**Hand-over after the visit: driverless reach truck**

A pallet warehouse wants night put-away done without drivers. By day its people still want to step on and drive the same machine. Our dealer there sees more such sites. They need a laser-guided, stand-on reach truck that finds its way by reflectors already surveyed on walls and racks.

- **Volume:** 120 a year, middle of the price range. It must undercut the big makes, but not feel cheap.
- **Work:** 1,500 kg at 500 mm load centre, held over the whole 500 mm reach. Lift 3,000 mm. 48 V.
- **Pace:** at least 1.3 m/s on long runs with the load low and drawn in. Laden lifting at least 0.1 m/s.
- **Size, drawn in and lowered:** at most 1.3 m wide, 2.7 m high and 3.1 m long over the forks. The mezzanine lift allows 3.6 t for the empty truck.
- **Driver:** step no higher than 360 mm, standing place at least 420 mm wide, and a view of raised forks.
- **Floor:** dry indoor concrete with joints up to 5 mm deep. It must stand with the rated load fully up and out on a floor that falls 4 % toward the forks.
- **Mates with:** forks to ISO 2328 class 2A, and pallets with openings 100 mm high. The site's charger presses on the truck's right side with two contacts, one above the other, 100 mm apart and centred 378 mm above the floor. It gives 100 A, and a full charge may take four hours. Nobody will top up or vent a battery.
- **Standards:** ISO 3691-4 for driverless trucks, ISO 6055 for the overhead guard.

The dealer's mechanics have hand tools, slings and a pallet truck. They want units they can swap and parts they can buy.

We have plate and tube cutting, bending, welding, machining, sheet-plastic work, painting and assembly in house. Foundries, moulders, gear cutters, electronics assemblers and hydraulics houses are within reach.

**Design reasoning**

**What the load does to the truck**

Everything turns about the load axle. At full reach the fork heel stands 460 mm ahead of it, so the load centre is at 960 mm and the load tips with 1,500 × 0.96 = 1,440 kg m. Drawn in, the lever is 460 mm and the moment 690 kg m. I estimate the truck at 3.2 t with its centre 657 mm behind the axle when reached out. It rights itself with about 2,100 kg m, a margin of 1.46.

The mast itself travels on legs. A scissor in front of a fixed mast would also reach, but if it moved the load 200 mm forward it would add 300 kg m and cut the margin to 1.21.

**Where the driver stands**

The traction motor rises to 870 mm. On the centreline, its 246 mm flange and two 10 mm partitions would leave at most 407 mm either side, too narrow. So the steered drive wheel sits 230 mm left of centre under a motor bay, and a sprung caster sits 300 mm right of centre under the driver. The standing place is about 470 mm wide.

The caster can drop 6 mm and rise 10 mm. Its four springs press with 5.5 kN. A small cylinder on the lift line pulls against them, hardest when the truck is laden, because the drive tyre then needs the weight.

**Finding room for 940 kg of ballast**

The ballast is mild-steel slab, 30 and 50 mm thick, plasma-cut and welded in. A casting would need a pattern for each pocket, and iron is lighter than steel. Four layers lie under the floor, from 100 to 300 mm, and put the mat at 320 mm. A fifth would put it at 370 mm and break the step limit. More slabs surround the motors and fill the right wall.

The battery is lithium iron phosphate, 51.2 V and 300 Ah. Lead-acid would add weight, but near the middle of the truck, and it needs water and a slow charge. The battery rolls out to the left on six rollers.

**Drive and steering**

- **Drive:** the motor gives 26 N m. Through 21:1 at 95 % that is 520 N m at the wheel, or 4.1 kN. Rolling 4.7 t at 2 % takes 0.9 kN, and accelerating at 0.4 m/s² takes 1.9 kN. The gearbox is rated 1,200 N m. At 2,400 rpm the 254 mm tyre runs 1.5 m/s.
- **Steering:** scrubbing a 102 mm tyre under 14 kN takes about 0.6 × 14,000 × 0.102 / 4 = 215 N m. The servo gives 2.4 × 250 × 0.85 = 510 N m through a 50:1 reducer and a 20:100 gear pair in 42CrMo4.
- **Mounting:** the drive plate is machined after its stops and guard are welded on, then bolted up against three pads. A welded-in plate would take the chassis's distortion into the slewing bearing. Three points cannot twist it.

**Legs, mast and lift**

Legs and mast share one channel, 150 × 50 × 15 in S355, with one roller size.

- **Legs:** they bend most with the mast drawn in, when each load wheel pushes up with about 16 kN, 320 mm ahead of the front roller. 16 kN × 320 mm over 120 cm³ is 43 MPa in the channel alone.
- **Load wheels:** each carries about 20.6 kN, 63 mm from its leg. The 50 mm stub axle sees 106 MPa.
- **Mast:** load and fork frame bend it with about 11 kN m, or 46 MPa in two rails.

One central ram of equal area would be 64 mm thick and stand in the driver's view. Two 45 mm rams stand outside the rails instead, and chains double their 1,500 mm stroke. Load, carrier, forks and inner mast put 36 kN on 3,180 mm², which is 11.3 MPa against a relief at 16. Taken as a plain 45 mm bar 3,420 mm long, each ram buckles at 35 kN against its 18 kN.

**Reach and tilt**

The reach cylinder pulls 17.6 kN at 14 MPa, where rolling and a 4 % slope ask for about 1.3 kN. Its 30 mm rod, 1,190 mm between pins at full stroke, buckles at 57 kN against 31 kN of push at relief.

The fork frame swings 2° forward and 4° back on two 25 mm pins. Load and frame turn it with about 9.4 kN m, which is 28 kN at the cylinder 335 mm below. Bore 63 gives 44 kN at 14 MPa. Sliding bronze blocks take up the arc.

**Guard and view**

Post plates, tubes, roof plate and beams are S355. The roof is notched for the drawn-in mast and for the view of raised forks. The mast yoke has a 450 × 230 mm window at eye height, and a clear polycarbonate pane keeps hands from the mast.

**How it is made at 120 a year**

- **Plate:** laser-cut, bent where needed, drilled and welded. Pivot eyes are finished in line after welding, because welding moves them.
- **Round pieces:** turned, with bearing seats ground.
- **Hood, console and roof cover:** vacuum-formed ABS. The volume does not pay for injection moulds, and the sides lean so that they leave their tools.
- **Mast and carrier rollers:** bronze pads on picked shims take the side play, so the welded frames need no machining there.

**Bought units, cables and hoses**

Motors, gearbox, cylinders, forks, tyres, bearings, battery, scanners and controllers are bought, so a dealer can replace them.

Power runs in 50 mm² cable through a 355 A fuse and two contactors in series. A stop drops both contactors, takes the torque off all drives, shuts the valves and lets the spring brake close. Hoses to the mast roll in a loop of 90 mm radius on a tray under the battery, where DN 8 hose allows 45 mm. Two copper strips take the charger's current, and a contactor leaves no voltage between them except while charging.

**Assembly and service**

1. Weld and paint the frames.
2. Fit load wheels, caster and drive plate with the chassis on stands. Lift the drive unit in from below and set its motors from above.
3. Fit valves, tank, controller panel and pump.
4. Build mast and carriage aside, roll them into the legs, pin the cylinder and bolt in the stops.
5. Fit electronics, console, guard, bumper, battery and covers.

A hatch beside the driver reaches the hose ends and the hand lowering. Part of the console lifts off after three screws, with the tiller in place.

**Check against the brief**

- **1,500 kg at 500 mm over 500 mm reach:** met by calculation, margin 1.46. The controller's limit is exactly 1,440 kg m, so a deeper load of full weight is refused at full reach. Its measuring error at that limit is to be tested.
- **Lift 3,000 mm, 48 V:** met. The chains double the rams' 1,500 mm to 3,000 mm, and motors and inverters are 48 V units.
- **1.3 m/s:** met at 1.5 m/s, body first. Driving itself forks first, it is held to 0.3 m/s.
- **Laden lift 0.1 m/s:** 16 L/min gives 0.17 m/s. To be tested under load.
- **Size:** met, at 1,153 mm wide over charging strips and stop button, 2,419 mm high and 2,740 mm long with the forks tilted back, against 1,300, 2,700 and 3,100 mm.
- **3.6 t:** estimated at 3.2 t with the ballast. To be weighed.
- **Step and standing place:** met, 320 mm where 360 is allowed, and about 470 mm where 420 is asked.
- **View of raised forks:** provided for. To be tried with drivers.
- **5 mm joints:** met with one wheel in a joint. The caster can drop 6 mm. Under the full load its springs push it down only about 2 mm, and the other three wheels carry the truck. Two at once are to be tested.
- **4 % slope:** missed. The laden centre lies 142 mm behind the axle and about 1.8 m up, so a rigid truck tips only at 7.9 %. But on 4 % the drive tyre keeps about 1.8 kN, which grips with 1.1 kN at a friction of 0.6, against a downhill pull of 1.85 kN. The brake alone holds about 3 %. Before release each load wheel must get a spring-applied brake too, the pair holding at least 1.85 kN × 0.127 m = 235 N m, yet too weak to pitch the truck forward if they close on the move, which takes 7.9 % of its laden weight, 3.6 kN, or about 460 N m. Their place and their release have still to be worked out: hub and bearings fill the tyre's bore, and the reach rollers pass just inside the leg. The model doesn't have these brakes yet. Holding the raised, reached-out load on that slope and mast bending are to be tested.
- **Forks and pallets:** met. Class 2A, with the level fork's top at 82 mm when lowered, 18 mm below the top of a 100 mm opening that starts at the floor.
- **Charging:** the strips match, 100 mm apart and centred 378 mm up on the right side, and 300 Ah at 100 A takes about 3 h of the four allowed. The battery is sealed, so nobody tops it up or vents it. The charger's taper is to be tested.
- **ISO 6055 and ISO 3691-4:** to be tested. I estimate that the guard's 5,400 J drop leaves 1,645 mm of headroom, where 1,600 must remain.
- **Driverless and by hand:** provided for, with a reflector scanner above the roof, obstacle scanners at the rear corners, a tiller and a key switch. To be tested on site.
- **Dealer's mechanics:** provided for, with bolted-in units and four sling points. But the slings must hang from a frame wider than the roof, which has still to be designed and supplied. The two rear points also need M20 swivel hoist rings, still to be added to the parts. Swapping drive unit, motors and battery with slings and a pallet truck is to be tried.
- **Price:** not costed. Before release the bought units must be quoted and the total set against the big makes' prices.

The weak spot is braking. Only the drive tyre brakes, and laden at full reach it carries about 4.3 kN. I estimate 0.4 m/s² there, so the truck creeps at 0.3 m/s whenever it is reached out or has its forks above 500 mm. On the 4 % fall too little of that braking is left, so the load-wheel brakes must be in before it reaches out there laden.

design.py (build123d, millimetres) builds the pieces and their assembly, and ends with product, the parts list, where each made piece names the folder of its shop programs. Its other words: bodies: what moves as one, the first standing still; joins: how the copies of a body hold; joints: a tree, each at 0 in the pose drawn; stops: copies that meet at the end of a range; loops: pins that close a linkage; couples: gears, screws, belts and cables; rolls: how it runs on the floor; springs: their two ends; cables: drawn only; order: each copy with the way it comes from, and how far; show: about six seconds of the product at work; along: threaded on before the wire is fixed; carries: the load of its use; yearly: how many are made in a year; spec: the ratings, loads, sizes and flows of such a product; drives: what moves each axis; tools: tool points with their payload; unit: two parts of one bought reducer or screw. Part 1 of 6:

FILE: design.py
"""Laser-guided stand-on reach truck: 1500 kg at 500 mm, lift 3000 mm, reach 500 mm, 48 V.

x runs toward the forks, y to the left, z up; the steering axis is at x = 0. Plates of a weldment share this datum,
and one that comes twice is drawn on the left. Round pieces and bought units stand on their own z axis.
"""
from functools import cache
from math import asin, atan2, cos, degrees, hypot, radians, sin, sqrt, tan, acos

from build123d import *


# ---------------------------------------------------------------- travel and pose
REACH, RAM_STROKE = 500, 1500                      # the chains double the rams' stroke
REACH_NOW, FORKS_UP = 180, 180
REACH_LEFT = REACH - REACH_NOW
MAST_UP = FORKS_UP / 2
TILT_FORWARD, TILT_BACK, TILT_NOW = 2, 4, 1.5
STEER, TILLER_SWING = 90, 60

# ---------------------------------------------------------------- body
HALF, WALL = 550, 10
INNER = HALF - WALL
THICK = 20                                         # plate that carries wheels and rollers
SILL, BASE_TOP, FLOOR_Z = 75, 100, 310
SEAM_X, CROSS_X, BULK_X, FRONT_X = -20, 360, 570, 970
FRONT_WALL_X, WING_X, FRONT_T, FRONT_R = 900, 961, 4, 8            # the mast draws back into a recess between the legs
CORNER_R, CORNER_LEAD, CORNER_TURN, CORNER_TAIL = 155, 15, 80, 60
NOTCH_TOP, NOTCH_TURNS = 190, (10, CORNER_TURN)    # window of an obstacle scanner in each rear corner
CREST_X, CREST_Z, CREST_R = -315, -852, 2200       # arc along the top of the right wall
DIP = [(748, 1156), (766, 1200)]                   # step in the top of both walls
SHOULDER_Z, FRONT_TOP = 1247, 1240
BAY_TOP, PARTITION_Y = 1000, 20                    # motor bay on the left
BATTERY_Z, DECK_Z, DECK_T = 250, 1065, 15          # tops of the battery deck and the top deck
BATTERY_WINDOW, COVER_T, COVER_LAP = (584, 945, BATTERY_Z, 1030), 2, 18        # in the left wall
HATCH = (400, 550, 350, 600)                       # in the partition, before the valve bank
HARNESS_SLOT, CAVITY_HOLE = (60, 500, 950, 990), (-500, 980)       # in the bulkhead
TRIM_T, TRIM_LIP = 2, 2.5                          # rubber edge trim of the cable ways
DECK_SLOT, HOSE_SLOT = (712, 752, -90, 380), (387, 558, 42, 98)
STANDOFF_D, STANDOFF_L = 20, 80
LINER_Y, LINER_T, FLOOR_T, MAT_T = STANDOFF_L - INNER, 3, 6, 4
CAP_T, LEDGE_T, LEDGE_Y, SEAM_GAP = 6, 4, 475, 3
ARMREST_T, ARMREST_EDGE, ARMREST_TURN = 30, 21, 45
DOOR_T, DOOR_TURN, DOOR_GAP = 3, 84, 4
HINGE_AT, HINGE_ZS, DOOR_OPEN = (SEAM_X - 1.5, HALF + 7), (440, 870), 120
LATCH_Y, LATCH_Z, FAN_AT = 65, 700, (190, 840)
SHELL = 3                                          # wall of the formed covers
HOOD_TOP, CONSOLE_HALF = 1028, 472
CONSOLE_STEP = [(788, DECK_Z + STANDOFF_L + SHELL), (812, 1208), (890, 1226)]
CONSOLE_SEAM, CONSOLE_GAP = -150, 1                # left of it the console is a lid over the electronics
# The truck is lifted by four slings from a frame wider than the roof: two in the cheeks' slots, two on swivel hoist rings in the skirt.
HOIST_THREAD, HOIST_Y, HOIST_Z = 20, 280, 250      # M20

# ---------------------------------------------------------------- counterweight
# About 940 kg of slab, set as far back as it goes. Reached out, the truck rights itself about the load axle with 2100 kg m against the
# rated load's 1440: the drive tyre keeps 4.3 kN, and at full lift the truck stands on a slope of 7.9 % (5.7 % with the load's centre at 625).
SLAB, FLOOR_SLABS, BAY_SLABS, BEAD_ROOM = 50, 4, 4, 15
CASTER_WELL, MOTOR_WELL_R, SWITCH_WELL = 120, 155, (255, -315)
WALL_WEIGHT_Z, WALL_WEIGHT_X = (330, 480, 1130, 1290), (185, 330, 125)         # its steps clear the charging studs and the stop button
BAY_WEIGHT_REAR, BAY_WEIGHT_TOP, BAY_CORNER_R = -180, 930, 145
STEERING_WELL, AIR_WAY, CORNER_WEIGHT_FRONT = 65, 70, 115          # half widths round the steering motor and before the door's vents

# ---------------------------------------------------------------- legs and load wheels
AXLE_X, TYRE_D, TYRE_W, TYRE_BORE = 1300, 254, 102, 165.1
AXLE_Z = TYRE_D / 2
# A tyre's band is sold 0.2 under its bore, so it is 0.3 tight on its hub; it is drawn at that bore, as stretched
TYRE_PRESS, RING_PRESS = 0.09, 0.02                # a hub over the tyre's bore; a bearing ring's interference
LEG_Y, LEG_TOP, NOSE_X = 410, 225, 1600
LEG_OUT = LEG_Y + THICK
FENDER_R, FENDER_FROM, FENDER_TO = 137, 38, 198
CHEEK = [(995, 1214), (1060, 1184, "via"), (1130, 1214), (1168, 1214, 8), (1168, 987, 8), (1045, 1000, 12)]
CHEEK_SLOT = (1025, 1109, 1073, 1112)              # takes a front sling
GUSSET = [(1050, 620), (1082, 298, 70), (1420, 250, 400), (NOSE_X, 238, 25)]
RAIL_W, RAIL_H, RAIL_T = 150, 50, 15               # one channel section for legs and mast
TRACK_Z = 160
AXLE_D, AXLE_COLLAR, AXLE_END = 50, 14, 110
WHEEL_BEARING, BEARING_SPAN = (AXLE_D, 90, 20), 60                 # 6210
HUB_FROM, CAP_D, CAP_PCD, HUB_CAP_T = 12, 164, 140, 4
TYRE_STOP_D, TYRE_STOP_W = 169, 3                  # the shoulder that a tyre is pressed against

# ---------------------------------------------------------------- drive unit and caster
DRIVE_Y, DRIVE_Z, DRIVE_T, DRIVE_FRONT = 230, 448, 23, 220          # the drive plate's upper seat, and its thickness between the seats
DRIVE_SKIM, DRIVE_SEAT, STEER_SEAT = 1, 300, 150   # depth and diameters of the faced seats
DRIVE_PLAN = [(202, 110, 30), (202, 340, 30), (80, 492, 30), (-60, 492, 30), (-190, 340, 30), (-190, 130, 30), (-115, 48, 30), (120, 48, 30)]
DRIVE_PCD, DRIVE_PAD_D, DRIVE_PAD_T = 360, 36, 6   # it bears on three pads, so the welded chassis cannot twist it
TOOLING_PCD = 340                                  # three screws hold it on the mill
DRIVE_LOW, DRIVE_HIGH = DRIVE_Z - DRIVE_T - DRIVE_SKIM, DRIVE_Z + DRIVE_SKIM
DRIVE_DECK = DRIVE_HIGH + DRIVE_PAD_T
BAY_STACK_TOP = DRIVE_DECK + (BAY_SLABS + 1) * SLAB
WELL_R, WELL_FRONT, DRIVE_PILOT, STEER_PILOT = 190, 200, 240, 80
MODULE, RING_TEETH, PINION_TEETH, BACKLASH = 3, 100, 20, 0.2
RING_Z, RING_T, RING_BORE, RING_PILOT = 355, 25, 160, 8
PINION_Y = DRIVE_Y + MODULE * (RING_TEETH + PINION_TEETH) / 2
PINION_Z, PINION_T, PINION_BORE, KEY, KEY_DEPTH = 353, 30, 22, 6, 2.8      # key DIN 6885, 6 x 6
SLEW_Z, SLEW_H, SLEW_INNER_PCD, SLEW_OUTER_PCD = RING_Z + RING_T, 40, 196, 266
HELICAL, BEVEL, LAYSHAFT_Y = 3.5, 6, 90
WHEEL_PCD, WHEEL_WEB, WHEEL_PILOT, RIM_BORE = 100, (5, 20), 50, 140
STEER_STOP, STEER_STOP_R, STEER_STOP_TURN = (50, 85), 158, 108     # met 4 degrees past each end of the range
CASTER_Y, CASTER_D, CASTER_TRAIL, CASTER_TOP = -300, 125, 45, 160
CASTER_PLATE_T, BRIDGE_Z, CASTER_DROP, CASTER_RISE = 15, 245, 6, 10
# Four rods, each in two greased bushes of 25, take the moment of the caster's trail; their play takes up the pitch of two weldments.
GUIDE_D, GUIDE_PILOT, GUIDE_PITCH = 24.7, 32, (130, 170)
GUIDE_SPIGOT, GUIDE_SHOULDER, GUIDE_TAPER, GUIDE_THREAD = (25, 9), 3, (1.5, 4), (8, 25)
SLEEVE_D, SLEEVE_SEAT, SLEEVE_FLANGE, SLEEVE_UP, SLEEVE_STOCK = 34, 40, (54, 5), 35, 0.4
# Four springs, 310 N/mm together, press with 5.5 kN. A small cylinder on the lift line pulls against them, so the caster carries 4.7 kN
# under the empty truck, which then stands on all four wheels, and 0.7 kN under the laden one, which leaves the drive tyre its grip.
SPRING_D, SPRING_WIRE, SPRING_COILS, SPRING_FREE = 50, 7, 4, 83
SPRING_SEAT = CASTER_TOP + CASTER_PLATE_T
SPRING_FITTED = BRIDGE_Z - SLEEVE_FLANGE[1] - SPRING_SEAT
SLEEVE_DOWN, GUIDE_END = BRIDGE_Z - SPRING_SEAT - GUIDE_SHOULDER - CASTER_RISE, BRIDGE_Z + SLEEVE_UP + CASTER_DROP - SPRING_SEAT
CASTER_BORE, CASTER_ROD, CASTER_BARREL, CASTER_NECK, CASTER_HEAD = 32, 22, 42, (16, 12), 5
# The cylinder's rod hangs by its head in a keyhole of the caster plate, 1 clear at each side: it only pulls, and takes no side load.
KEYHOLE_W, KEYHOLE_D, KEYHOLE_SHIFT, KEYHOLE_RECESS = CASTER_NECK[0] + 2, CASTER_ROD + 2, 24, (50, CASTER_HEAD + 0.8)
CASTER_BARREL_Z, CASTER_PISTON_Z, CASTER_FLANGE_T, CASTER_PORT = (-70, 32), (-25, -5), 12, (34, 22)       # from the top of the bridge
CASTER_HOSE_D, CASTER_HOSE_Y = 6, -280             # DN 3

# ---------------------------------------------------------------- hydraulic bay and controllers
PUMP_DECK = FLOOR_Z + WALL
PUMP_AT, BRACKET_T, BRACKET_H, BRACKET_SPAN, BRACKET_W, MOUNT_H = (360, 425), 6, 160, 180, 210, 20
MOUNT_PITCH = (120, 170)
TANK_X, TANK_Y, TANK_H, TANK_T, LID_T = (230, 380), (80, 280), 340, 4, 10
TANK_TOP = PUMP_DECK + FLOOR_T + TANK_H
FILTER_AT, FILLER_AT, PUMP_PORT = (sum(TANK_X) / 2, 140), (sum(TANK_X) / 2, 240), -75
PIPE_D, PIPE_WALL, PIPE_OUT, PIPE_IN, PIPE_R, PIPE_DROP = 22, 2, 26, 20, 44, 35
VALVE_AT, VALVE_BLOCK, PORT_L = (477, 235), (160, 90, 210), 14
MAIN_D, PILOT_D, FORK_CABLE_D, HOSE_R = 14, 11, 7, 55              # hoses SAE 100R18, DN 8 and DN 6: they bend to 45 and 35
PANEL_T, PANEL_Y, PANEL_Z = 10, (45, 525), (660, 930)
BOARD_AT, BOARD_SIZE, BOARD_PITCH, BOARD_T, BOARD_LIFT = (642, 0), (120, 160), (110, 150), 1.6, 8
BOARD_PLUGS = {"supply": (-40, 71), "computer": (-37, -71), "valves": (0, 71), "contactor": (32, 71), "fan": (52, 62), "green lamp": (52, 44),
               "left sounder": (52, 26),
               "left lamp": (52, 8), "home": (52, -22), "right lamp": (52, -44), "right sounder": (52, -62)}
TRAY_X, TRAY_Y, TRAY_H, TRAY_T, TRAY_WALL, TRAY_LID, TRAY_FLANGE = (592, 888), (-266, 438), 340, 8, 4, 4, 30
CELL_SIZE, CELL_ROWS = (72, 174, 207), (4, 4)      # lithium iron phosphate, 3.2 V 300 Ah
BED_D, BED_AXLE, BED_Z, BED_YS = 40, 12, BATTERY_Z + 24, range(-325, 326, 130)        # the rollers that the battery rides in on
BED_PLAY, BED_GUIDE_T, BED_GUIDE_H, BED_LEAD, BED_FLATS = 1, 6, 75, (40, 4), 11
BED_HEXAGON = BED_FLATS / cos(radians(30))
TRAY_Z = BED_Z + BED_D / 2
RETAINER_T, RETAINER_L, RETAINER_FOOT, RETAINER_LIP = 5, 240, 60, 27

# ---------------------------------------------------------------- reach carriage and mast
ROLLER = (45, 119.5, 30)                           # bore, outside, width
STUB_SHANK, STUB_COLLAR, STUB_COLLAR_D = 14, 7, 58
ROLLER_ROOM, PAD_D, PAD_T, PAD_PLAY = 40, 44, 6, 0.3               # from a stub's plate to the channel's web
SHIM_T = 2                                         # shims of 0 to 4 are picked to suit each welded frame
SIDE_ROLLER, SIDE_ROLLER_XS = (10, 26, 12), (730, 1040)            # KR 26: stud, outside, width
SIDE_STUD_L, SIDE_THREAD_L, SIDE_LUG, SIDE_LUG_PITCH = 23, 12, (60, 15), 34
CARRIAGE_Y = LEG_Y - RAIL_H - 5 - THICK
CARRIAGE_ROLLERS, CARRIAGE_REAR, CARRIAGE_Z, CARRIAGE_SEAT = (630, 1160), 575, (95, 225), 310
UPRIGHT_X, UPRIGHT_TOP = (1110, 1182), 1185
SUPPORT_Z, SUPPORT_T = 214, 6
MAST_X, MAST_Y, MAST_Z = 1150, CARRIAGE_Y - 1, (90, 2240)
INNER_X, INNER_Y, HEAD_Z = MAST_X + 10, MAST_Y - RAIL_H - 5, 2340
INNER_FOOT = MAST_Z[0] + MAST_UP
MAST_ROLLERS = (INNER_FOOT + 70, INNER_FOOT + 570)
TIE_X, TIE_H, TIE_ZS, TIE_PITCH = MAST_X - THICK, 180, (190, 1085), (130, 536)
YOKE_X, YOKE_FRONT, YOKE_Z, ANCHOR_Z = 1064, 1180, (1800, 2150), 1830
YOKE_WINDOW = (-225, 225, 1890, 2120)              # at the driver's eye height
RAM_X, RAM_Y, RAM_D, RAM_ROD, RAM_TOP = 1220, MAST_Y + 36, 70, 45, 2150
RAM_FOOT = CARRIAGE_SEAT + THICK
SHELF_BEVEL = 8                                    # a ram's shelf is welded through in a double bevel, and ground flush
RAM_PORT, UNION_THREAD, UNION_L = (48, 45), 16, 11                 # behind the ram's axis and over its foot; ISO 8434-1, M16 x 1.5
ELBOW_X, ELBOW_D, ELBOW_R, ELBOW_DIP, FERRULE = 1099, 10, 20, 30, (19, 35)     # the hose's elbow passes outside and behind the upright
STRAP_Z, STRAP_W, STRAP_T, STRAP_BOLT_X, STRAP_WRAP = 1700, 90, 4, 1135, 135
HEAD_HALF, HEAD_REAR, HEAD_T, HEAD_CHEEK_T = 408, 1080, 25, 8
HEAD_CHEEK = [(1275, HEAD_Z + HEAD_T, 8), (1095, HEAD_Z + HEAD_T, 30), (1058, 2292, 15), (1150, 2226, 40), (1275, 2218, 8)]
SHEAVE_X, SHEAVE_Z, CHAIN_Y = 1160, 2263, 150
SHEAVE_D, SHEAVE_GROOVE, SHEAVE_FLANGE, SHEAVE_BEARING = 130, 110, 4, (45, 85, 30)      # 3209
CHAIN_R = SHEAVE_GROOVE / 2 + 7
MAST_LINES = ((-11.25, PILOT_D), (2, PILOT_D), (13.25, FORK_CABLE_D))          # each has its groove in the hose sheave
PIN_D, PIN_L, PIN_HEAD, EYE_W, LUG_T, BUSH_D = 25, 41.3, 34, 20, 10, 28     # H8/f7 in a wrapped bronze bush
WASHER_T, TILT_BLOCK = 6, 40
TILT_PIN_L, TILT_PIN_HEAD, TILT_SHIM_T = 47, 32, 3                 # shims of 1 to 5 are picked to suit the two welded frames
REACH_Y, REACH_CLOSED, REACH_WINDOW, REACH_PORT_Z = -70, 690, 70, 212
REACH_PINS = (325, 325 + REACH_CLOSED + REACH_NOW)
REACH_WELL = (270, -150)                           # corner of the well in the floor weights, where the rear pin is reached
INNER_TIE_Z = INNER_FOOT + 135                     # lowered, it clears the reach cylinder's lugs
HOSE_GUIDE, HOSE_GUIDE_R, LOOP_R, RISER_X = (700, 238), 70, 90, 1099
HOSE_TRAY_END, HOSE_TRAY_T, HOSE_TRAY_Z = 1150, 3, TRACK_Z - RAIL_W / 2

# ---------------------------------------------------------------- fork carrier and forks
CARRIER_Y = INNER_Y - RAIL_H - 5 - THICK
CARRIER_X, CARRIER_Z, CARRIER_ROLLERS = (1180, 1290), (280, 880), (350, 810)
TILT_X, TILT_Z, TILT_RAM_Z, TILT_PIN_X = 1331, 680, 345, 1330
RAM_PLATE_X, ANCHOR_BAR_Z = 1245, 430
CARRIER_TIE_X, CARRIER_TIE_Z, CLAMP_SHELF_Z = 1260, 740, 760
TILT_PORT_YS, TILT_MANIFOLD = (56, 88), (30, 104)  # cap end and rod end; the port block's height and end
FORK_CABLE_Y = 110
BAR_X, BAR_T, BAR_H, BAR_HALF = 1360, 40, 100, 340
CLASS_2_HEIGHT, CLASS_2_CLEAR, LIP_T, LIP_H, LIP_FLANK = 407, 76, 16, 13, 20   # ISO 2328 class 2A
LIP_ROOT, LIP_ROOT_R = LIP_T + LIP_H * tan(radians(LIP_FLANK)), 2
FORK_T, FORK_W, FORK_L, FORK_Y, FORK_Z = 40, 100, 1070, 270, 222
BAR_Z = (FORK_Z + CLASS_2_CLEAR, FORK_Z + CLASS_2_CLEAR + CLASS_2_HEIGHT)
BAR_MIDDLES = (BAR_Z[1] - BAR_H / 2, BAR_Z[0] + BAR_H / 2)
BACKREST_BOLT_ZS = (*BAR_MIDDLES, sum(BAR_Z) / 2)
HEEL_X, HOOK_H = BAR_X + BAR_T + FORK_T, 30
NOTCH_PITCH, NOTCH_W, NOTCH_DEEP, CATCH_D = 90, 16, 12, 15
TIP_T, TIP_POCKET, LEAD_GROOVE, LEAD_Z, LEAD_OUT = 22, (70, 18, 14), 6, FORK_T - 9, 875
LEAD_Y = (FORK_W - LEAD_GROOVE) / 2
SENSOR_Y, SENSOR_TAB_T = 70, 8
BACKREST_POST = [(1362, 268, 10), (1428, 268, 10), (1466, 1135, 10), (1412, 1135, 10), (1362, 720)]
GRID_X, GRID_T, GRID_Z = 1425, 8, (760, 1195)

# ---------------------------------------------------------------- guard and what it carries
POST_X, POST_LEAN, POST_TUBE, POST_Y = 900, 3, (70, 40, 5), 528
FOOT_T, POST_BOLT_XS = 25, (830, 930)              # the front bolts hold the roof's overhang, and outlast the posts
POST_FOOT, POST_WAY_X, POST_WAY_D = DECK_Z + FOOT_T, 888, 28       # the wires' way into each tube
TUBE_Y = POST_Y - POST_TUBE[1] / 2
# Roof and posts are S355 and yield at 23 kN m or more, so the 5400 J of ISO 6055's drop leave over 1600 of headroom above the platform.
ROOF_Z, ROOF_T, ROOF_BEAM, ROOF_BAR = 2215, 4, (40, 40), (20, 40)
ROOF_FRONT, ROOF_REAR, ROOF_HALF, ROOF_BOW = 1052, -335, 560, 85
ROOF_NOTCH, SIGHT_NOTCH = (865, 425), (700, 300)   # the mast draws back into one, and the driver sees raised forks through the other
ROOF_BAR_XS, ROOF_BEAM_X = range(-80, 656, 245), (-100, 1000)
POST_TONGUE = (580, 990, 20)                       # passes through the roof plate, and is welded along the beam
SCREEN_T, SCREEN_HALF, SCREEN_X, SCREEN_TAB = 5, 482, 5, (45, 40, 8)           # between the posts, just ahead of their middle
SCREEN_ENDS, SCREEN_SCREWS = (155, 1115), (290, 645, 1000)         # along the posts
ROOF_DECK = ROOF_Z + ROOF_T
ROOF_TOP = ROOF_DECK + ROOF_BAR[1] + SHELL
POST_EDGE = [(945, POST_FOOT), (940, 1300), (910, 1680, 6), (1035, 1676, 15), (1042, ROOF_Z), (POST_TONGUE[1], ROOF_Z),
             (POST_TONGUE[1], ROOF_Z + POST_TONGUE[2]), (POST_TONGUE[0], ROOF_Z + POST_TONGUE[2]), (POST_TONGUE[0], ROOF_Z), (560, ROOF_Z),
             (560, 2192), (715, 2170, 130), (812, 1760, 400), (854, 1400, 400), (858, POST_FOOT)]
POST_SLOT, POST_SEAM, SEAM_W, SEAM_DEEP = (797, 978, 2163, 2188), (735, 835, 2058), 1.5, 0.3
LAMP_AT, SOUNDER_AT, BUTTON_AT, WALL_BUTTON_X = (895, 2054), (918, 1872), (972, 1744), 170
PANEL_HOLE = 22.5                                  # IEC 60947-5-1 pilot devices, for panels 1 to 6 thick
BUTTON_PLATE_D, BUTTON_PLATE_T, BUTTON_WAY = 60, 3, 32
COLLAR_H, COLLAR_WALL = 24, 4                      # lifts the wall's button to the top of the armrest
DISPLAY_X, DISPLAY_Z, DISPLAY_Y, GREEN_Y = 853, 1505, 60, -260
NAVIGATION_AT, NAVIGATION_Z, NAVIGATION_T, NAVIGATION_LEAD, NAVIGATION_SIZE = (840, -485), 2268, 6, 30, (114, 110, 115)
TILLER_AT, TILLER_LEAN, TILLER_SCREW_Z, TILLER_HALF = (707, -260), 16, 232, 170
TILLER_POST_L, KEY_AT, VENT_Z, VENT_D = STANDOFF_L + SHELL + 1, (700, -410), 1185, 10

# ---------------------------------------------------------------- bumper and charging block
BUMPER_R, BUMPER_APEX, BUMPER_TURN, SHELF_Z, SHELF_T = 885, -340, 36, 134, 10
BUMPER_X = BUMPER_APEX + BUMPER_R
LUG_Y, SHELF_EAR = 200, (-190, -48, 440, 520)
# The scanners hang window down, so their plane, 55 above the floor, passes 55 under the bumper and 20 under the sill, to the forks' side too.
OBSTACLE_AT, OBSTACLE_Z, OBSTACLE_SIZE, OBSTACLE_WINDOW_H = (-145, 485), 70, (62, 62, 46), 30
CHARGE_AT, CHARGE_SIZE, CHARGE_ISLAND = (344, 378), (320, 170, 15), (230, 4)
STRIP_SIZE, STRIP_PITCH, STRIP_SCREWS = (200, 45, 8), 100, 160
STRIP_POST, STRIP_COLLAR = 16, (22, 16)            # copper posts through the base: strip, post and lug are clamped metal to metal
CABLE_LUG, CONE_WASHER = (20, 45, 3, 14), (8.4, 18, 2)             # width, length, palm and barrel; DIN 6796 M8

# ---------------------------------------------------------------- the load
PALLET_X, PALLET_L, PALLET_W, STRINGER, BOARD = 1622, 1250, 1140, (50, 115), (110, 18)
TOTE = (560, 430, 260)
TOTE_PLACES = [(1915, -345, 0), (1880, 280, 90), (2550, 250, 0), (2630, -345, 90)]

# ================================================================ sketches and features
ADD, CUT, KEEP = Mode.ADD, Mode.SUBTRACT, Mode.INTERSECT
FLATS = {"x": Plane.YZ, "y": Plane.XZ, "z": Plane.XY}
X, Y, Z = Vector(1, 0, 0), Vector(0, 1, 0), Vector(0, 0, 1)
WAYS = {"x": X, "y": Y, "z": Z}
SIDES = (1, -1)
FAR = 3000


def polar(r, turn, centre=(0, 0)):
    return centre[0] + r * cos(radians(turn)), centre[1] + r * sin(radians(turn))


def circle_of(count, pcd, first=0, centre=(0, 0)):
    return [polar(pcd / 2, first + 360 * k / count, centre) for k in range(count)]


def corners_of(length, width, centre=(0, 0)):
    return [(centre[0] + a * length / 2, centre[1] + b * width / 2) for a in SIDES for b in SIDES]


def via(point):
    """In an outline: the side between its neighbours is an arc through this point."""
    return (*point, "via")


def outline(corners):
    """A closed sketch through corners (u, v) or (u, v, radius)."""
    stops = []
    for before, corner, after in zip(corners[-1:] + corners[:-1], corners, corners[1:] + corners[:1]):
        at, radius = Vector(corner[:2]), corner[2] if len(corner) > 2 else 0
        if radius == "via" or not radius:
            stops.append((at, radius == "via"))
            continue
        back, on = (Vector(before[:2]) - at).normalized(), (Vector(after[:2]) - at).normalized()
        half = acos(back.dot(on)) / 2
        stops += [(at + back * radius / tan(half), False), (at + (back + on).normalized() * radius * (1 / sin(half) - 1), True),
                  (at + on * radius / tan(half), False)]
    with BuildSketch() as sketch:
        edges = []
        for k, (start, on_arc) in enumerate(stops):
            (middle, arc), (end, _) = stops[(k + 1) % len(stops)], stops[(k + 2) % len(stops)]
            if arc:
                edges.append(Edge.make_three_point_arc(start, middle, end))
            elif not on_arc and (middle - start).length > 1e-6:
                edges.append(Edge.make_line(start, middle))
        make_face(edges)
    return sketch.sketch


def oblong(u0, u1, v0, v1, radius=0):
    return [(u0, v0, radius), (u1, v0, radius), (u1, v1, radius), (u0, v1, radius)]


def around(length, width, radius=0, centre=(0, 0)):
    return oblong(centre[0] - length / 2, centre[0] + length / 2, centre[1] - width / 2, centre[1] + width / 2, radius)


def long_hole(travel, width, centre):
    return around(travel + width, width, width / 2, centre)


def mirrored(half):
    """An outline that is symmetric about its first axis, from its one half."""
    return half + [(c[0], -c[1], *c[2:]) for c in half[::-1] if c[1]]


def arc(centre, r, first, last):
    return [polar(r, first, centre), via(polar(r, (first + last) / 2, centre)), polar(r, last, centre)]


def band(centre, r0, r1, first, last):
    return arc(centre, r1, first, last) + arc(centre, r0, last, first)


def bent(path, t):
    """The section of a bent sheet: one face follows the path, the metal lies t to its left; a corner gives its inner radius."""
    points = [Vector(p[:2]) for p in path]
    ways = [(b - a).normalized() for a, b in zip(points, points[1:])]
    near, far = [], []
    for k, point in enumerate(points):
        into, out = ways[max(k - 1, 0)], ways[min(k, len(ways) - 1)]
        shifted = point + Z.cross(into + out) * t / (1 + into.dot(out))
        r, left = (path[k][2], into.cross(out).Z > 0) if len(path[k]) > 2 else (0, None)
        near.append((point.X, point.Y, r + t * (left is True)))
        far.append((shifted.X, shifted.Y, r + t * (left is False)))
    return near + far[::-1]


def prism(axis, corners, start, end, mode=ADD):
    """Extrudes an outline along x (drawn in y, z), y (in x, z) or z (in x, y)."""
    extrude(Pos(WAYS[axis] * start) * (FLATS[axis] * outline(corners)), amount=end - start, dir=WAYS[axis], mode=mode)


def window(axis, corners):
    prism(axis, corners, -FAR, FAR, CUT)


def rounds(axis, spots, d, start, end, mode=ADD):
    with BuildSketch() as sketch:
        with Locations(*spots):
            Circle(d / 2)
    extrude(Pos(WAYS[axis] * start) * (FLATS[axis] * sketch.sketch), amount=end - start, dir=WAYS[axis], mode=mode)


def holes(axis, spots, d, start=-FAR, end=FAR):
    rounds(axis, spots, d, start, end, CUT)


def turned(profile, place=Location(), mode=ADD):
    """Revolves a half section (radius, z) about the z axis of the place."""
    revolve(place * (Plane.XZ * outline(profile)), axis=Axis.Z.located(place), mode=mode)


def sleeve(bore, outside, start, end, edge=0.5):
    """Half section of a ring with broken edges."""
    a, b = bore / 2, outside / 2
    return [(a + edge, start), (b - edge, start), (b, start + edge), (b, end - edge), (b - edge, end), (a + edge, end), (a, end - edge),
            (a, start + edge)]


def spigot(hole, length):
    """Half section of an end that slips into a cut hole, to be welded there."""
    r = hole / 2 - 0.1
    return [(0, -length), (r - 1, -length), (r, 1 - length), (r, 0)]


def aim(point, way, x=None):
    """The place at a point whose z axis runs along a way."""
    way = Vector(way)
    return Location(Plane(origin=point, z_dir=way, x_dir=x or (Z if abs(way.X) > 0.9 else X)))


def on(place, spots, z=0, flip=False):
    return [place * Pos(u, v, z) * Rot(180 * flip, 0, 0) for u, v in spots]


def way_of(place):
    return Plane(place).z_dir


def pair(y0, y1):
    """Places of a flat piece that is drawn from y0 to y1 on the left, and of its copy on the right."""
    return [Location(), Pos(0, -y0 - y1, 0)]


# ================================================================ places
def crest(x):
    return CREST_Z + sqrt(CREST_R ** 2 - (x - CREST_X) ** 2)


def crest_turn(x):
    return degrees(acos((x - CREST_X) / CREST_R))


def post_x(z):
    return POST_X - (z - POST_FOOT) * tan(radians(POST_LEAN))


def corner_vertex(turn):
    return SEAM_X - CORNER_LEAD - CORNER_R * tan(radians(turn / 2)), HALF


CORNER_CENTRE = (SEAM_X - CORNER_LEAD, HALF - CORNER_R)
TAIL_END = polar(CORNER_R * tan(radians(CORNER_TURN / 2)) + CORNER_TAIL, 180 + CORNER_TURN, corner_vertex(CORNER_TURN))
SKIRT_TURN = 90 - CORNER_TURN
SKIRT_R = TAIL_END[1] / sin(radians(SKIRT_TURN))
SKIRT_CENTRE = (TAIL_END[0] + SKIRT_R * cos(radians(SKIRT_TURN)), 0)


def skirt(y, inset=0):
    return SKIRT_CENTRE[0] - sqrt((SKIRT_R - inset) ** 2 - y ** 2), y


def door_face(y):
    return corner_vertex(DOOR_TURN)[0] - (HALF - y) / tan(radians(DOOR_TURN)), y


TILTED = Pos(TILT_X, 0, TILT_Z) * Rot(0, TILT_NOW, 0) * Pos(-TILT_X, 0, -TILT_Z)
TILT_PIN = ((TILTED * Pos(TILT_PIN_X, 0, TILT_RAM_Z)).position.X, 0, TILT_RAM_Z)
AXLES = [aim((AXLE_X, s * LEG_OUT, AXLE_Z), Y * s) for s in SIDES]
LEG_RAILS = [aim((0, s * LEG_Y, TRACK_Z), X, Z * s) for s in SIDES]
DRIVE, PINION = Pos(0, DRIVE_Y, 0), Pos(0, PINION_Y, 0)
DRIVE_WHEEL = aim((0, DRIVE_Y, AXLE_Z), Y)
STEER_STOPS = [DRIVE * Rot(0, 0, s * STEER_STOP_TURN - 90) * Pos(STEER_STOP_R, 0, DRIVE_LOW) for s in SIDES]
CASTER = Pos(0, CASTER_Y, 0)
CASTER_RAM = CASTER * Pos(0, 0, BRIDGE_Z + THICK)
GUIDES, KEYHOLE_AT = corners_of(*GUIDE_PITCH, (0, CASTER_Y)), (-KEYHOLE_SHIFT / 2, CASTER_Y)
GUIDE_ENDS = on(Location(), GUIDES, SPRING_SEAT + GUIDE_END)
# the lower bushes are pressed in far enough to clear the rods' tapers
GUIDE_BUSHES = on(Location(), GUIDES, BRIDGE_Z - SLEEVE_DOWN + GUIDE_TAPER[1]) + on(Location(), GUIDES, BRIDGE_Z + SLEEVE_UP - THICK)
REACH_STUBS = [aim((x, s * (CARRIAGE_Y + THICK), TRACK_Z), Y * s) for s in SIDES for x in CARRIAGE_ROLLERS]
MAST_STUBS = [aim((MAST_X + RAIL_W / 2, s * INNER_Y, z), Y * s) for s in SIDES for z in MAST_ROLLERS]
CARRIER_STUBS = [aim((INNER_X + RAIL_W / 2, s * (CARRIER_Y + THICK), z), Y * s) for s in SIDES for z in CARRIER_ROLLERS]
ROLLER_STUBS = REACH_STUBS + MAST_STUBS + CARRIER_STUBS
SIDE_ROLLERS = [Pos(x, s * (LEG_Y - RAIL_T - SIDE_ROLLER[1] / 2 - 0.4), TRACK_Z) * Rot(0, 0, 90 - 90 * s) for s in SIDES for x in SIDE_ROLLER_XS]
SIDE_LUG_FOOT = CARRIAGE_Y + THICK + SHIM_T - SIDE_ROLLERS[0].position.Y
SIDE_LUG_SEATS = [place * aim((0, SIDE_LUG_FOOT, -SIDE_LUG[1] / 2), -Y) for place in SIDE_ROLLERS]
SIDE_LUG_HOLES = [(s * SIDE_LUG_PITCH / 2, 0) for s in SIDES]
STUB_END, PAD_FACE = STUB_COLLAR + ROLLER[2], ROLLER_ROOM - PAD_PLAY
PAD_SEAT = PAD_FACE - PAD_T - SHIM_T
PADS = [stub * Pos(0, 0, PAD_SEAT) for stub in MAST_STUBS + CARRIER_STUBS]
SHEAVE_STUBS = [aim((SHEAVE_X, y - STUB_COLLAR - ROLLER[2] / 2, SHEAVE_Z), Y) for y in (-CHAIN_Y, 0, CHAIN_Y)]
CLEVIS = EYE_W / 2 + 0.5 + LUG_T
PINS = ([aim((x, REACH_Y + CLEVIS, TRACK_Z), -Y) for x in REACH_PINS] + [aim(Vector(TILT_PIN) + Y * (CLEVIS + 0.15), -Y)]
        + [aim((TILT_X, s * (CARRIER_Y + THICK), TILT_Z), Y * -s) for s in SIDES])
PIN_ENDS = [pin * Pos(0, 0, length) for pin, length in zip(PINS, [PIN_L] * 3 + [TILT_PIN_L] * 2)]
ANCHORS = [Pos(SHEAVE_X + a * CHAIN_R, s * CHAIN_Y, z) for a, z in ((-1, ANCHOR_Z), (1, ANCHOR_BAR_Z + THICK)) for s in SIDES]
ANCHOR_NUT_H = 14.8
TILT_RAM = aim((RAM_PLATE_X + THICK, 0, TILT_RAM_Z), X)
TILT_BLOCKS = [Pos(TILT_PIN) * Rot(0, TILT_NOW, 0) * aim((0, s * (CLEVIS - LUG_T), 0), Y * s) for s in SIDES]
HOSE_CLAMPS = [Pos(SHEAVE_X - CHAIN_R, 0, ANCHOR_Z), Pos(SHEAVE_X + CHAIN_R, 0, CLAMP_SHELF_Z)]
ELBOWS = [aim((RAM_X - RAM_PORT[0], s * RAM_Y, RAM_FOOT + RAM_PORT[1]), -X, (0, *polar(1, 270 - s * (90 - ELBOW_DIP)))) for s in SIDES]
ELBOW_L = RAM_X - RAM_PORT[0] - ELBOW_X
FORKS = [TILTED * Pos(HEEL_X, s * FORK_Y, FORK_Z) for s in SIDES]
CATCH_AT = (-FORK_T - LIP_T / 2, 0, BAR_Z[1] + HOOK_H - FORK_Z)
TIP_SENSOR = Pos(FORK_L - 26, 0, FORK_T - TIP_POCKET[2])
TIP_SENSORS = [fork * TIP_SENSOR for fork in FORKS]
PALLET_SENSOR = aim((BAR_X, SENSOR_Y, FORK_Z + FORK_T + BOARD[1] / 2), X, Y)  # level with the edge of a pallet's deck
TILT_SENSOR = aim((BAR_X - SENSOR_TAB_T, SENSOR_Y, BAR_Z[0]), -X, Y)
LIFT_ENCODER = aim((YOKE_X + WALL, 265, 1960), X)
REACH_ENCODER = aim((CROSS_X + THICK, -200, TRACK_Z), X, Y)
WIRE_OUTLETS = [(LIFT_ENCODER * Pos(39, 0, 24)).position, (REACH_ENCODER * Pos(0, 0, 52)).position]
WIRE_ENDS = [aim((WIRE_OUTLETS[0].X, WIRE_OUTLETS[0].Y, HEAD_Z), -Z), aim((TIE_X - THICK, WIRE_OUTLETS[1].Y, TRACK_Z), -X)]
HOME_SWITCH = aim((CROSS_X, -CARRIAGE_Y - 5, TRACK_Z), -X)
PUMP = Pos(*PUMP_AT, PUMP_DECK + BRACKET_H + MOUNT_H)
VALVES = Pos(*VALVE_AT, PUMP_DECK)
PANEL_X = BULK_X - PANEL_T
INVERTERS = [aim((PANEL_X, y, 795), -X) for y in (150, 315)]
STEERING_CONTROLLER, FUSE = aim((PANEL_X, 452, 745), -X), aim((BULK_X + WALL, 455, 820), X)
MAIN_CONTACTORS = [aim((PANEL_X, y, 872), -X) for y in (476, 428)]
PRECHARGE, PRECHARGE_RELAY = (aim((PANEL_X, y, 916), -X, Y) for y in (270, 185))
COMPUTER, SAFETY_CONTROLLER, RADIO = (Pos(824, y, DECK_Z) for y in (0, 205, -260))
STEERING_FUSE, CONTROL_FUSE = aim((PANEL_X, 360, 916), -X, Y), aim((PANEL_X, 511, 858), -X)
CONVERTER, CHARGE_CONTACTOR, CHARGE_FUSE = Pos(640, 240, DECK_Z), Pos(838, 350, DECK_Z), Pos(838, 405, DECK_Z)
KEY_SWITCH = Pos(*KEY_AT, DECK_Z + STANDOFF_L + SHELL)
BATTERY_PLUG = aim((755, 440, DECK_Z - DECK_T), -Z, Y)
FAN = aim((FAN_AT[0], INNER, FAN_AT[1]), -Y)
PEDAL = Pos(330, -220, FLOOR_Z + FLOOR_T)
TILLER = Pos(*TILLER_AT, DECK_Z + TILLER_POST_L)
TILLER_HOLES = corners_of(70, 140)
TILLER_POSTS = on(Pos(*TILLER_AT, DECK_Z), TILLER_HOLES)
TILLER_STEM = Pos(70, 0, 135) * Rot(0, -TILLER_LEAN, 0)
LAMPS, SOUNDERS, POST_BUTTONS = ([aim((x, s * (POST_Y + WALL), z), Y * s) for s in SIDES] for x, z in (LAMP_AT, SOUNDER_AT, BUTTON_AT))
POST_LENGTH = (ROOF_Z - POST_FOOT) / cos(radians(POST_LEAN))
POSTS = Pos(POST_X, 0, POST_FOOT) * Rot(0, -POST_LEAN, 0)
POST_TUBES = [POSTS * Pos(0, s * TUBE_Y, 0) for s in SIDES]
SCREEN = POSTS * aim((SCREEN_X, 0, 0), X)
SCREEN_HOLES = [(u, -s * (POST_Y - POST_TUBE[1] - SCREEN_TAB[0] / 2)) for s in SIDES for u in SCREEN_SCREWS]
COLLAR = aim((WALL_BUTTON_X, (LINER_Y + LINER_T - HALF) / 2, crest(WALL_BUTTON_X)), (WALL_BUTTON_X - CREST_X, 0, crest(WALL_BUTTON_X) - CREST_Z), Y)
WALL_BUTTON = COLLAR * Pos(0, 0, COLLAR_H)
BUTTON_PLATES = POST_BUTTONS + [WALL_BUTTON]
DISPLAY, GREEN_LAMP = Pos(DISPLAY_X, DISPLAY_Y, DISPLAY_Z), Pos(DISPLAY_X, GREEN_Y, DISPLAY_Z)
NAVIGATION = Pos(*NAVIGATION_AT, NAVIGATION_Z + NAVIGATION_T)
NAVIGATION_WAY = (NAVIGATION_AT[0], NAVIGATION_AT[1] + NAVIGATION_LEAD)
LEVELLERS = [(NAVIGATION_AT[0] + s * 72, -TUBE_Y) for s in SIDES] + [(ROOF_BAR_XS[-1], -440)]       # two on the right beam, one on the front bar
OBSTACLE_SCANNERS = [Pos(OBSTACLE_AT[0], s * OBSTACLE_AT[1], OBSTACLE_Z) for s in SIDES]
CHARGER = aim((CHARGE_AT[0], -HALF, CHARGE_AT[1]), -Y)
HOIST_POINTS = [aim((*skirt(s * HOIST_Y), HOIST_Z), Vector(skirt(s * HOIST_Y)) - Vector(SKIRT_CENTRE), Z) for s in SIDES]
STRIP_SEAT = CHARGE_SIZE[2] + CHARGE_ISLAND[1]
HINGES = [Pos(*HINGE_AT, z) for z in HINGE_ZS]
LATCH = aim((*door_face(LATCH_Y), LATCH_Z), (*polar(1, 90 + DOOR_TURN), 0))
SUCTION = aim((PUMP_AT[0], TANK_Y[1], PUMP.position.Z + PUMP_PORT), Y)
BATTERY_CENTRE = (sum(TRAY_X) / 2, sum(TRAY_Y) / 2)
CELLS = [(BATTERY_CENTRE[0] + (c - 1.5) * CELL_SIZE[0], BATTERY_CENTRE[1] + (r - 1.5) * CELL_SIZE[1]) for c in range(CELL_ROWS[0])
         for r in range(CELL_ROWS[1])]
POLE, POLE_Z = (CELL_SIZE[1] - CELL_SIZE[0]) / 2, TRAY_Z + TRAY_T + CELL_SIZE[2] + 10
LINKS = ([Pos(x, y + CELL_SIZE[1] / 2, POLE_Z) * Rot(0, 0, 90) for k, (x, y) in enumerate(CELLS) if k % CELL_ROWS[1] < CELL_ROWS[1] - 1]
         + [Pos(CELLS[k][0] + CELL_SIZE[0] / 2, CELLS[k][1] + s * POLE, POLE_Z) for k, s in ((0, -1), (7, 1), (8, -1))])
TERMINALS, TERMINAL_Z = [(TRAY_X[1] - 20, TRAY_Y[1] - y) for y in (40, 100, 160)], TRAY_Z + TRAY_H + TRAY_LID + 25
BED_HALF = (TRAY_X[1] - TRAY_X[0]) / 2 + BED_PLAY
BED_END = BED_HALF + BED_GUIDE_T
BED = Pos(*BATTERY_CENTRE, BATTERY_Z)
BED_ROLLERS = [BED * aim((0, y, BED_Z - BATTERY_Z), X) for y in BED_YS]
RETAINERS = [Pos(BATTERY_CENTRE[0], y + s * (TRAY_FLANGE + 0.5), BATTERY_Z) * Rot(0, 0, 90 - 90 * s) for y, s in zip(TRAY_Y, (-1, 1))]
RETAINER_HOLES, LOCK_HOLES = [(s * 80, RETAINER_FOOT - 20) for s in SIDES], [(s * 100, 10 - RETAINER_LIP) for s in SIDES]
RETAINER_H = TRAY_Z + TRAY_T - BATTERY_Z
HOOD_SEAT = HOOD_TOP - SHELL - STANDOFF_L
HOOD_TABS = [Pos(x, y, HOOD_SEAT) * Rot(0, 0, turn)
             for x, y, turn in ((-100, PARTITION_Y + WALL, 0), (190, PARTITION_Y + WALL, 0), (30, INNER, 180), (BULK_X, 345, 90))]
TAB_REACH = 30
LINER_SEATS = [aim((x, -INNER, z), Y) for x in (530, 30) for z in (520, 820, 1100)]       # three standoffs, and the wall weight
STANDOFFS = {"liner": LINER_SEATS[:3],
             "hood": [tab * Pos(0, TAB_REACH, 0) for tab in HOOD_TABS],
             "console": on(Pos(0, 0, DECK_Z), [(620, -410), (620, -190), (620, -115), (620, 410), (755, 425)])}      # the last three hold its lid

POST_WAYS = on(Pos(POST_WAY_X, 0, DECK_Z - DECK_T), [(0, s * TUBE_Y) for s in SIDES])


def middle(box):
    return sum(box[:2]) / 2, sum(box[2:]) / 2


def size(box):
    return box[1] - box[0], box[3] - box[2]


# cable ways: their places, the clear length, width and corner radius, and the plate's thickness
TRIMS = {"Deck trim": ([Pos(*middle(DECK_SLOT), DECK_Z)], *size(DECK_SLOT), 15, DECK_T),
         "Harness trim": ([aim((BULK_X, *middle(HARNESS_SLOT)), -X, Y)], *size(HARNESS_SLOT), 15, WALL),
         "Cavity trim": ([aim((BULK_X, *CAVITY_HOLE), -X)], 60, 60, 25, WALL),
         "Hose trim": ([Pos(*middle(HOSE_SLOT), PUMP_DECK)], *size(HOSE_SLOT), 12, WALL),
         "Carrier trim": ([aim((RAM_PLATE_X + THICK, FORK_CABLE_Y, ANCHOR_BAR_Z - 25), X)], 16, 16, 6, THICK)}

# hole patterns of bought units
INVERTER_HOLES, CONTROLLER_HOLES, CONTACTOR_HOLES = corners_of(192, 135), corners_of(120, 80), [(-42, 0), (42, 0)]
COMPUTER_HOLES, MODULE_HOLES, ENCODER_HOLES = corners_of(90, 216), [(0, -72), (0, 72)], [(-48, 0), (48, 0)]
VALVE_HOLES, FILTER_HOLES, PUMP_HOLES = corners_of(120, 144), [(0, -46), (0, 46)], [(-53, 0), (53, 0)]      # pump flange SAE A
MOTOR_HOLES, STEERING_HOLES = [polar(SLEW_OUTER_PCD / 2, a) for a in (30, 150, 210, 330)], corners_of(90, 90)
CASTER_HOLES, FAN_HOLES, TILT_HOLES = corners_of(105, 80), corners_of(105, 105), corners_of(70, 90)
LAMP_HOLES, SOUNDER_HOLES, PLUG_HOLES = [(20, -35), (20, 35)], [(10, -35), (10, 35)], [(-20, 0), (20, 0)]
NAVIGATION_HOLES, OBSTACLE_HOLES, DISPLAY_HOLES = corners_of(80, 80), [(0, -10), (0, 10)], [(0, -60), (0, 60)]
OBSTACLE_FEET, CASTER_RAM_HOLES = [(22, 22), (22, -22), (-22, 0)], [(0, -32), (0, 32)]
SMALL_FUSE_HOLES, CLAMP_HOLES = [(-31, 0), (31, 0)], [(0, -31), (0, 31)]
PEDAL_HOLES, LATCH_HOLES, SENSOR_HOLES = [(0, -85), (0, 85)], [(-22, 0), (22, 0)], [(-14, 0), (14, 0)]
CHARGE_HOLES, STRIP_HOLES = corners_of(CHARGE_SIZE[0] - 44, CHARGE_SIZE[1] - 44), corners_of(STRIP_SCREWS, STRIP_PITCH)
# the front post of each strip takes a lug: the upper one points up, the lower one forward
CABLE_LUGS = [post * Rot(0, 0, turn) for post, turn in zip(on(CHARGER, STRIP_HOLES, -STRIP_COLLAR[1], flip=True), (-90, 0))]
STRIP_WASHERS = [post * Pos(0, 0, CABLE_LUG[2] * (k < 2)) for k, post in enumerate(on(CHARGER, STRIP_HOLES, -STRIP_COLLAR[1], flip=True))]

# ================================================================ screws: standard, thread, length, and the place of each head
# All are class 8.8 or better, and go in with medium threadlocker, which also seals those in the tank's lid.
SOCKET, BUTTON, HEXAGON, SUNK, GRUB = "ISO4762", "ISO7380", "ISO4017", "ISO10642", "ISO4026"
CLEARANCE = {3: 3.4, 4: 4.5, 5: 5.5, 6: 6.6, 8: 9, 10: 11, 12: 13.5, 16: 17.5, 20: 22}      # ISO 273, medium
PITCH = {3: 0.5, 4: 0.7, 5: 0.8, 6: 1, 8: 1.25, 10: 1.5, 12: 1.75, 16: 2, 20: 2.5}
FOOT = 4                                           # mounting feet of the electric units
POST_WASHER, SCREEN_WASHER = (21, 37, 3), (6.4, 18, 1.6)           # ISO 7089 M20, and ISO 7093 M6: bore, outside, thickness
POST_SEATS = on(Pos(0, 0, DECK_Z - DECK_T), [(x, s * TUBE_Y) for s in SIDES for x in POST_BOLT_XS], flip=True)
SENSOR_SEAT, PAD_SUNK = 8, 1                       # a sensor's screws lie in it, and a pad's below its face
SCREWS = {
    "Hub cap screw": (BUTTON, 6, 16, [p for axle in AXLES for p in on(axle, circle_of(3, CAP_PCD, 30), HUB_FROM + TYRE_W + HUB_CAP_T)]),
    "Caster screw": (SOCKET, 10, 25, on(CASTER, CASTER_HOLES, SPRING_SEAT)),
    "Guide screw": (HEXAGON, GUIDE_THREAD[0], 25, [p * Pos(0, 0, WASHER_T) for p in GUIDE_ENDS]),
    "Flange screw": (SOCKET, 8, 25, on(CASTER_RAM, CASTER_RAM_HOLES, CASTER_FLANGE_T)),
    "Drive bolt": (HEXAGON, 16, 60, on(DRIVE, circle_of(3, DRIVE_PCD), DRIVE_LOW, flip=True)),
    "Wheel bolt": (HEXAGON, 12, 30, on(DRIVE_WHEEL, circle_of(5, WHEEL_PCD), WHEEL_WEB[0], flip=True)),
    "Ring screw": (SOCKET, 10, 80, on(DRIVE, circle_of(8, SLEW_INNER_PCD, 22.5), SLEW_Z + SLEW_H)),
    "Slewing screw": (SOCKET, 10, 45, on(DRIVE, circle_of(6, SLEW_OUTER_PCD), DRIVE_Z)),
    "Motor screw": (HEXAGON, 10, 35, on(DRIVE, MOTOR_HOLES, DRIVE_Z + 15)),
    "Steering screw": (HEXAGON, 8, 30, on(PINION, STEERING_HOLES, DRIVE_Z + 12)),
    "Pinion screw": (SOCKET, 8, 20, on(PINION, [(0, 0)], PINION_Z - WASHER_T, flip=True)),
    "Valve screw": (SOCKET, 8, 20, on(VALVES, VALVE_HOLES, 10)),
    "Tank screw": (HEXAGON, 8, 16, on(Pos(sum(TANK_X) / 2, sum(TANK_Y) / 2, PUMP_DECK), corners_of(60, TANK_Y[1] - TANK_Y[0] + 44), FLOOR_T)),
    "Filter screw": (SOCKET, 8, 20, on(Pos(*FILTER_AT, TANK_TOP + LID_T), FILTER_HOLES, 10)),
    "Bracket screw": (SOCKET, 8, 16, on(Pos(*PUMP_AT, PUMP_DECK), corners_of(BRACKET_SPAN + 56, 160), BRACKET_T)),
    "Mount screw": (HEXAGON, 8, 20, on(PUMP, corners_of(*MOUNT_PITCH), 12)),
    "Pump screw": (SOCKET, 10, 30, on(PUMP, PUMP_HOLES, -14, flip=True)),
    "Panel screw": (SOCKET, 8, 20, on(aim((PANEL_X, sum(PANEL_Y) / 2, sum(PANEL_Z) / 2), -X), corners_of(240, 450))),
    "Inverter screw": (SOCKET, 6, 20, [p for unit in INVERTERS for p in on(unit, INVERTER_HOLES, 11)]),
    "Power screw": (SOCKET, 5, 12, on(STEERING_CONTROLLER, CONTROLLER_HOLES, FOOT)
                    + [p for unit in MAIN_CONTACTORS for p in on(unit, CONTACTOR_HOLES, FOOT)]
                    + [p for unit in (STEERING_FUSE, CONTROL_FUSE, PRECHARGE, PRECHARGE_RELAY) for p in on(unit, SMALL_FUSE_HOLES, FOOT)]),
    "Fuse screw": (SOCKET, 5, 12, on(FUSE, CONTACTOR_HOLES, FOOT)),
    "Deck screw": (SOCKET, 5, 12, on(COMPUTER, COMPUTER_HOLES, FOOT) + on(CHARGE_CONTACTOR, CONTACTOR_HOLES, FOOT)
                   + on(CHARGE_FUSE, CONTACTOR_HOLES, FOOT)
                   + [p for unit in (SAFETY_CONTROLLER, RADIO, CONVERTER) for p in on(unit, MODULE_HOLES, FOOT)]),
    "Board screw": (SOCKET, 3, 6, on(Pos(*BOARD_AT, DECK_Z), corners_of(*BOARD_PITCH), BOARD_LIFT + BOARD_T)),
    "Plug screw": (SOCKET, 6, 45, on(BATTERY_PLUG, PLUG_HOLES, 33)),
    "Fan screw": (SOCKET, 4, 35, on(FAN, FAN_HOLES, 28)),
    "Pedal screw": (SOCKET, 5, 10, on(PEDAL, PEDAL_HOLES, FOOT)),
    "Liner screw": (BUTTON, 6, 16, [p * Pos(0, 0, STANDOFF_L + LINER_T) for p in LINER_SEATS]),
    "Hood screw": (BUTTON, 6, 16, [p * Pos(0, 0, STANDOFF_L + SHELL) for p in STANDOFFS["hood"]]),
    "Console screw": (BUTTON, 6, 16, [p * Pos(0, 0, STANDOFF_L + SHELL) for p in STANDOFFS["console"]]),
    "Tiller screw": (SOCKET, 6, 20, [p * Pos(0, 0, TILLER_POST_L + 8) for p in TILLER_POSTS]),
    "Head screw": (SOCKET, 8, 25, [TILLER * TILLER_STEM * aim((-23, 0, TILLER_SCREW_Z), -X)]),
    "Floor screw": (SUNK, 6, 20, on(Pos(0, 0, FLOOR_Z + FLOOR_T), [p for y in (-40, -320) for p in (skirt(y, THICK / 2), (CROSS_X + THICK / 2, y))])),
    "Latch screw": (BUTTON, 5, 12, on(LATCH, LATCH_HOLES)),
    "Retainer bolt": (HEXAGON, 10, 16, [p for retainer in RETAINERS for p in on(retainer, RETAINER_HOLES, RETAINER_T)]),
    "Lock screw": (SOCKET, 8, 12, on(RETAINERS[1], LOCK_HOLES, RETAINER_H + RETAINER_T)),
    "Cover screw": (BUTTON, 6, 10, [aim((x + s * COVER_LAP / 2, HALF + COVER_T, z), Y) for x, s in zip(BATTERY_WINDOW, (-1, 1))
                                    for z in (290, 640, 990)]),
    "Hatch screw": (BUTTON, 6, 10, [aim((x, PARTITION_Y - COVER_T, z), -Y)
                                    for x, z in corners_of(size(HATCH)[0] - 40, size(HATCH)[1] + COVER_LAP, middle(HATCH))]),
    "Post bolt": (HEXAGON, 20, 40, [seat * Pos(0, 0, POST_WASHER[2]) for seat in POST_SEATS]),
    "Screen screw": (BUTTON, 6, 12, on(SCREEN, SCREEN_HOLES, SCREEN_T + SCREEN_WASHER[2])),
    "Roof screw": (BUTTON, 6, 16, on(Pos(0, 0, ROOF_TOP), [(x, s * 400) for x in ROOF_BAR_XS for s in SIDES])),
    "Levelling bolt": (HEXAGON, 8, 35, on(Location(), LEVELLERS, NAVIGATION_Z + NAVIGATION_T)),
    "Navigation screw": (BUTTON, 6, 16, on(NAVIGATION, NAVIGATION_HOLES, -NAVIGATION_T, flip=True)),
    "Lamp screw": (SOCKET, 5, 20, [p for units, pattern in ((LAMPS, LAMP_HOLES), (SOUNDERS, SOUNDER_HOLES)) for unit in units
                                   for p in on(unit, pattern, -WALL, flip=True)]),
    "Display screw": (SOCKET, 5, 20, on(DISPLAY, DISPLAY_HOLES, -WALL, flip=True)),
    "Bumper screw": (BUTTON, 8, 20, on(Pos(skirt(LUG_Y)[0] - 35, 0, SHELF_Z), [(0, s * LUG_Y + y) for s in SIDES for y in (-25, 25)])),
    "Rail screw": (SOCKET, 5, 16, on(Pos(0, 0, SHELF_Z - SHELF_T), [polar(BUMPER_R - 9, 180 + 15 * k, (BUMPER_X, 0)) for k in range(-2, 3)],
                                     flip=True)),
    "Levelling screw": (GRUB, 6, 16, [p for unit in OBSTACLE_SCANNERS for p in on(unit, OBSTACLE_FEET, OBSTACLE_SIZE[2] + 16)]),
    "Scanner screw": (BUTTON, 5, 25, [p for unit in OBSTACLE_SCANNERS for p in on(unit, OBSTACLE_HOLES, SHELF_Z - OBSTACLE_Z)]),
    "Charger screw": (SOCKET, 6, 20, on(CHARGER, CHARGE_HOLES, -WALL, flip=True)),
    "Strip screw": (SUNK, 8, 60, on(CHARGER, STRIP_HOLES, STRIP_SEAT + STRIP_SIZE[2])),
    "Stop screw": (SOCKET, 10, 30, [aim((NOSE_X - 18, s * (LEG_Y - RAIL_T - THICK), TRACK_Z + z), Y * -s) for s in SIDES for z in (-22, 22)]),
    "Mast bolt": (HEXAGON, 16, 40, [aim((TIE_X - THICK, y, z), -X) for level in TIE_ZS for z, y in corners_of(*TIE_PITCH, (level, 0))]),
    "Strap bolt": (HEXAGON, 10, 20, [aim((STRAP_BOLT_X, s * (MAST_Y + STRAP_T), STRAP_Z + z), Y * s) for s in SIDES for z in (-22, 22)]),
    "Ram foot screw": (SOCKET, 12, 40, on(Pos(RAM_X, 0, CARRIAGE_SEAT), [(0, s * RAM_Y) for s in SIDES], flip=True)),
    "Ram head bolt": (HEXAGON, 16, 45, on(Pos(RAM_X, 0, HEAD_Z + HEAD_T), [(0, s * RAM_Y) for s in SIDES])),
    "Sheave bolt": (HEXAGON, 8, 20, [p * Pos(0, 0, STUB_END + WASHER_T) for p in SHEAVE_STUBS]),
    "Pin screw": (HEXAGON, 8, 20, [p * Pos(0, 0, WASHER_T) for p in PIN_ENDS]),
    "Tilt screw": (SOCKET, 10, 35, on(TILT_RAM, TILT_HOLES, 15)),
    "Clamp screw": (SOCKET, 5, 25, [p for clamp in HOSE_CLAMPS for p in on(clamp, CLAMP_HOLES, 17)]),
    "Encoder screw": (SOCKET, 5, 12, on(LIFT_ENCODER, ENCODER_HOLES, FOOT) + on(REACH_ENCODER, ENCODER_HOLES, FOOT)),
    "Backrest bolt": (HEXAGON, 12, 30, [TILTED * aim((BAR_X + BAR_T / 2, s * (BAR_HALF + WALL), z), Y * s) for s in SIDES
                                        for z in BACKREST_BOLT_ZS]),
    "Lug screw": (SOCKET, 8, 35, [p for seat in SIDE_LUG_SEATS for p in on(seat, SIDE_LUG_HOLES, SHIM_T + THICK)]),
    "Pad screw": (SUNK, 6, 20, [pad * Pos(0, 0, SHIM_T + PAD_T - PAD_SUNK) for pad in PADS]),
    "Set screw": (GRUB, 8, 20, [Pos(TILT_X, s * (CARRIER_Y + THICK / 2), TILT_Z + PIN_D / 2 - 0.025 + 20) for s in SIDES]),
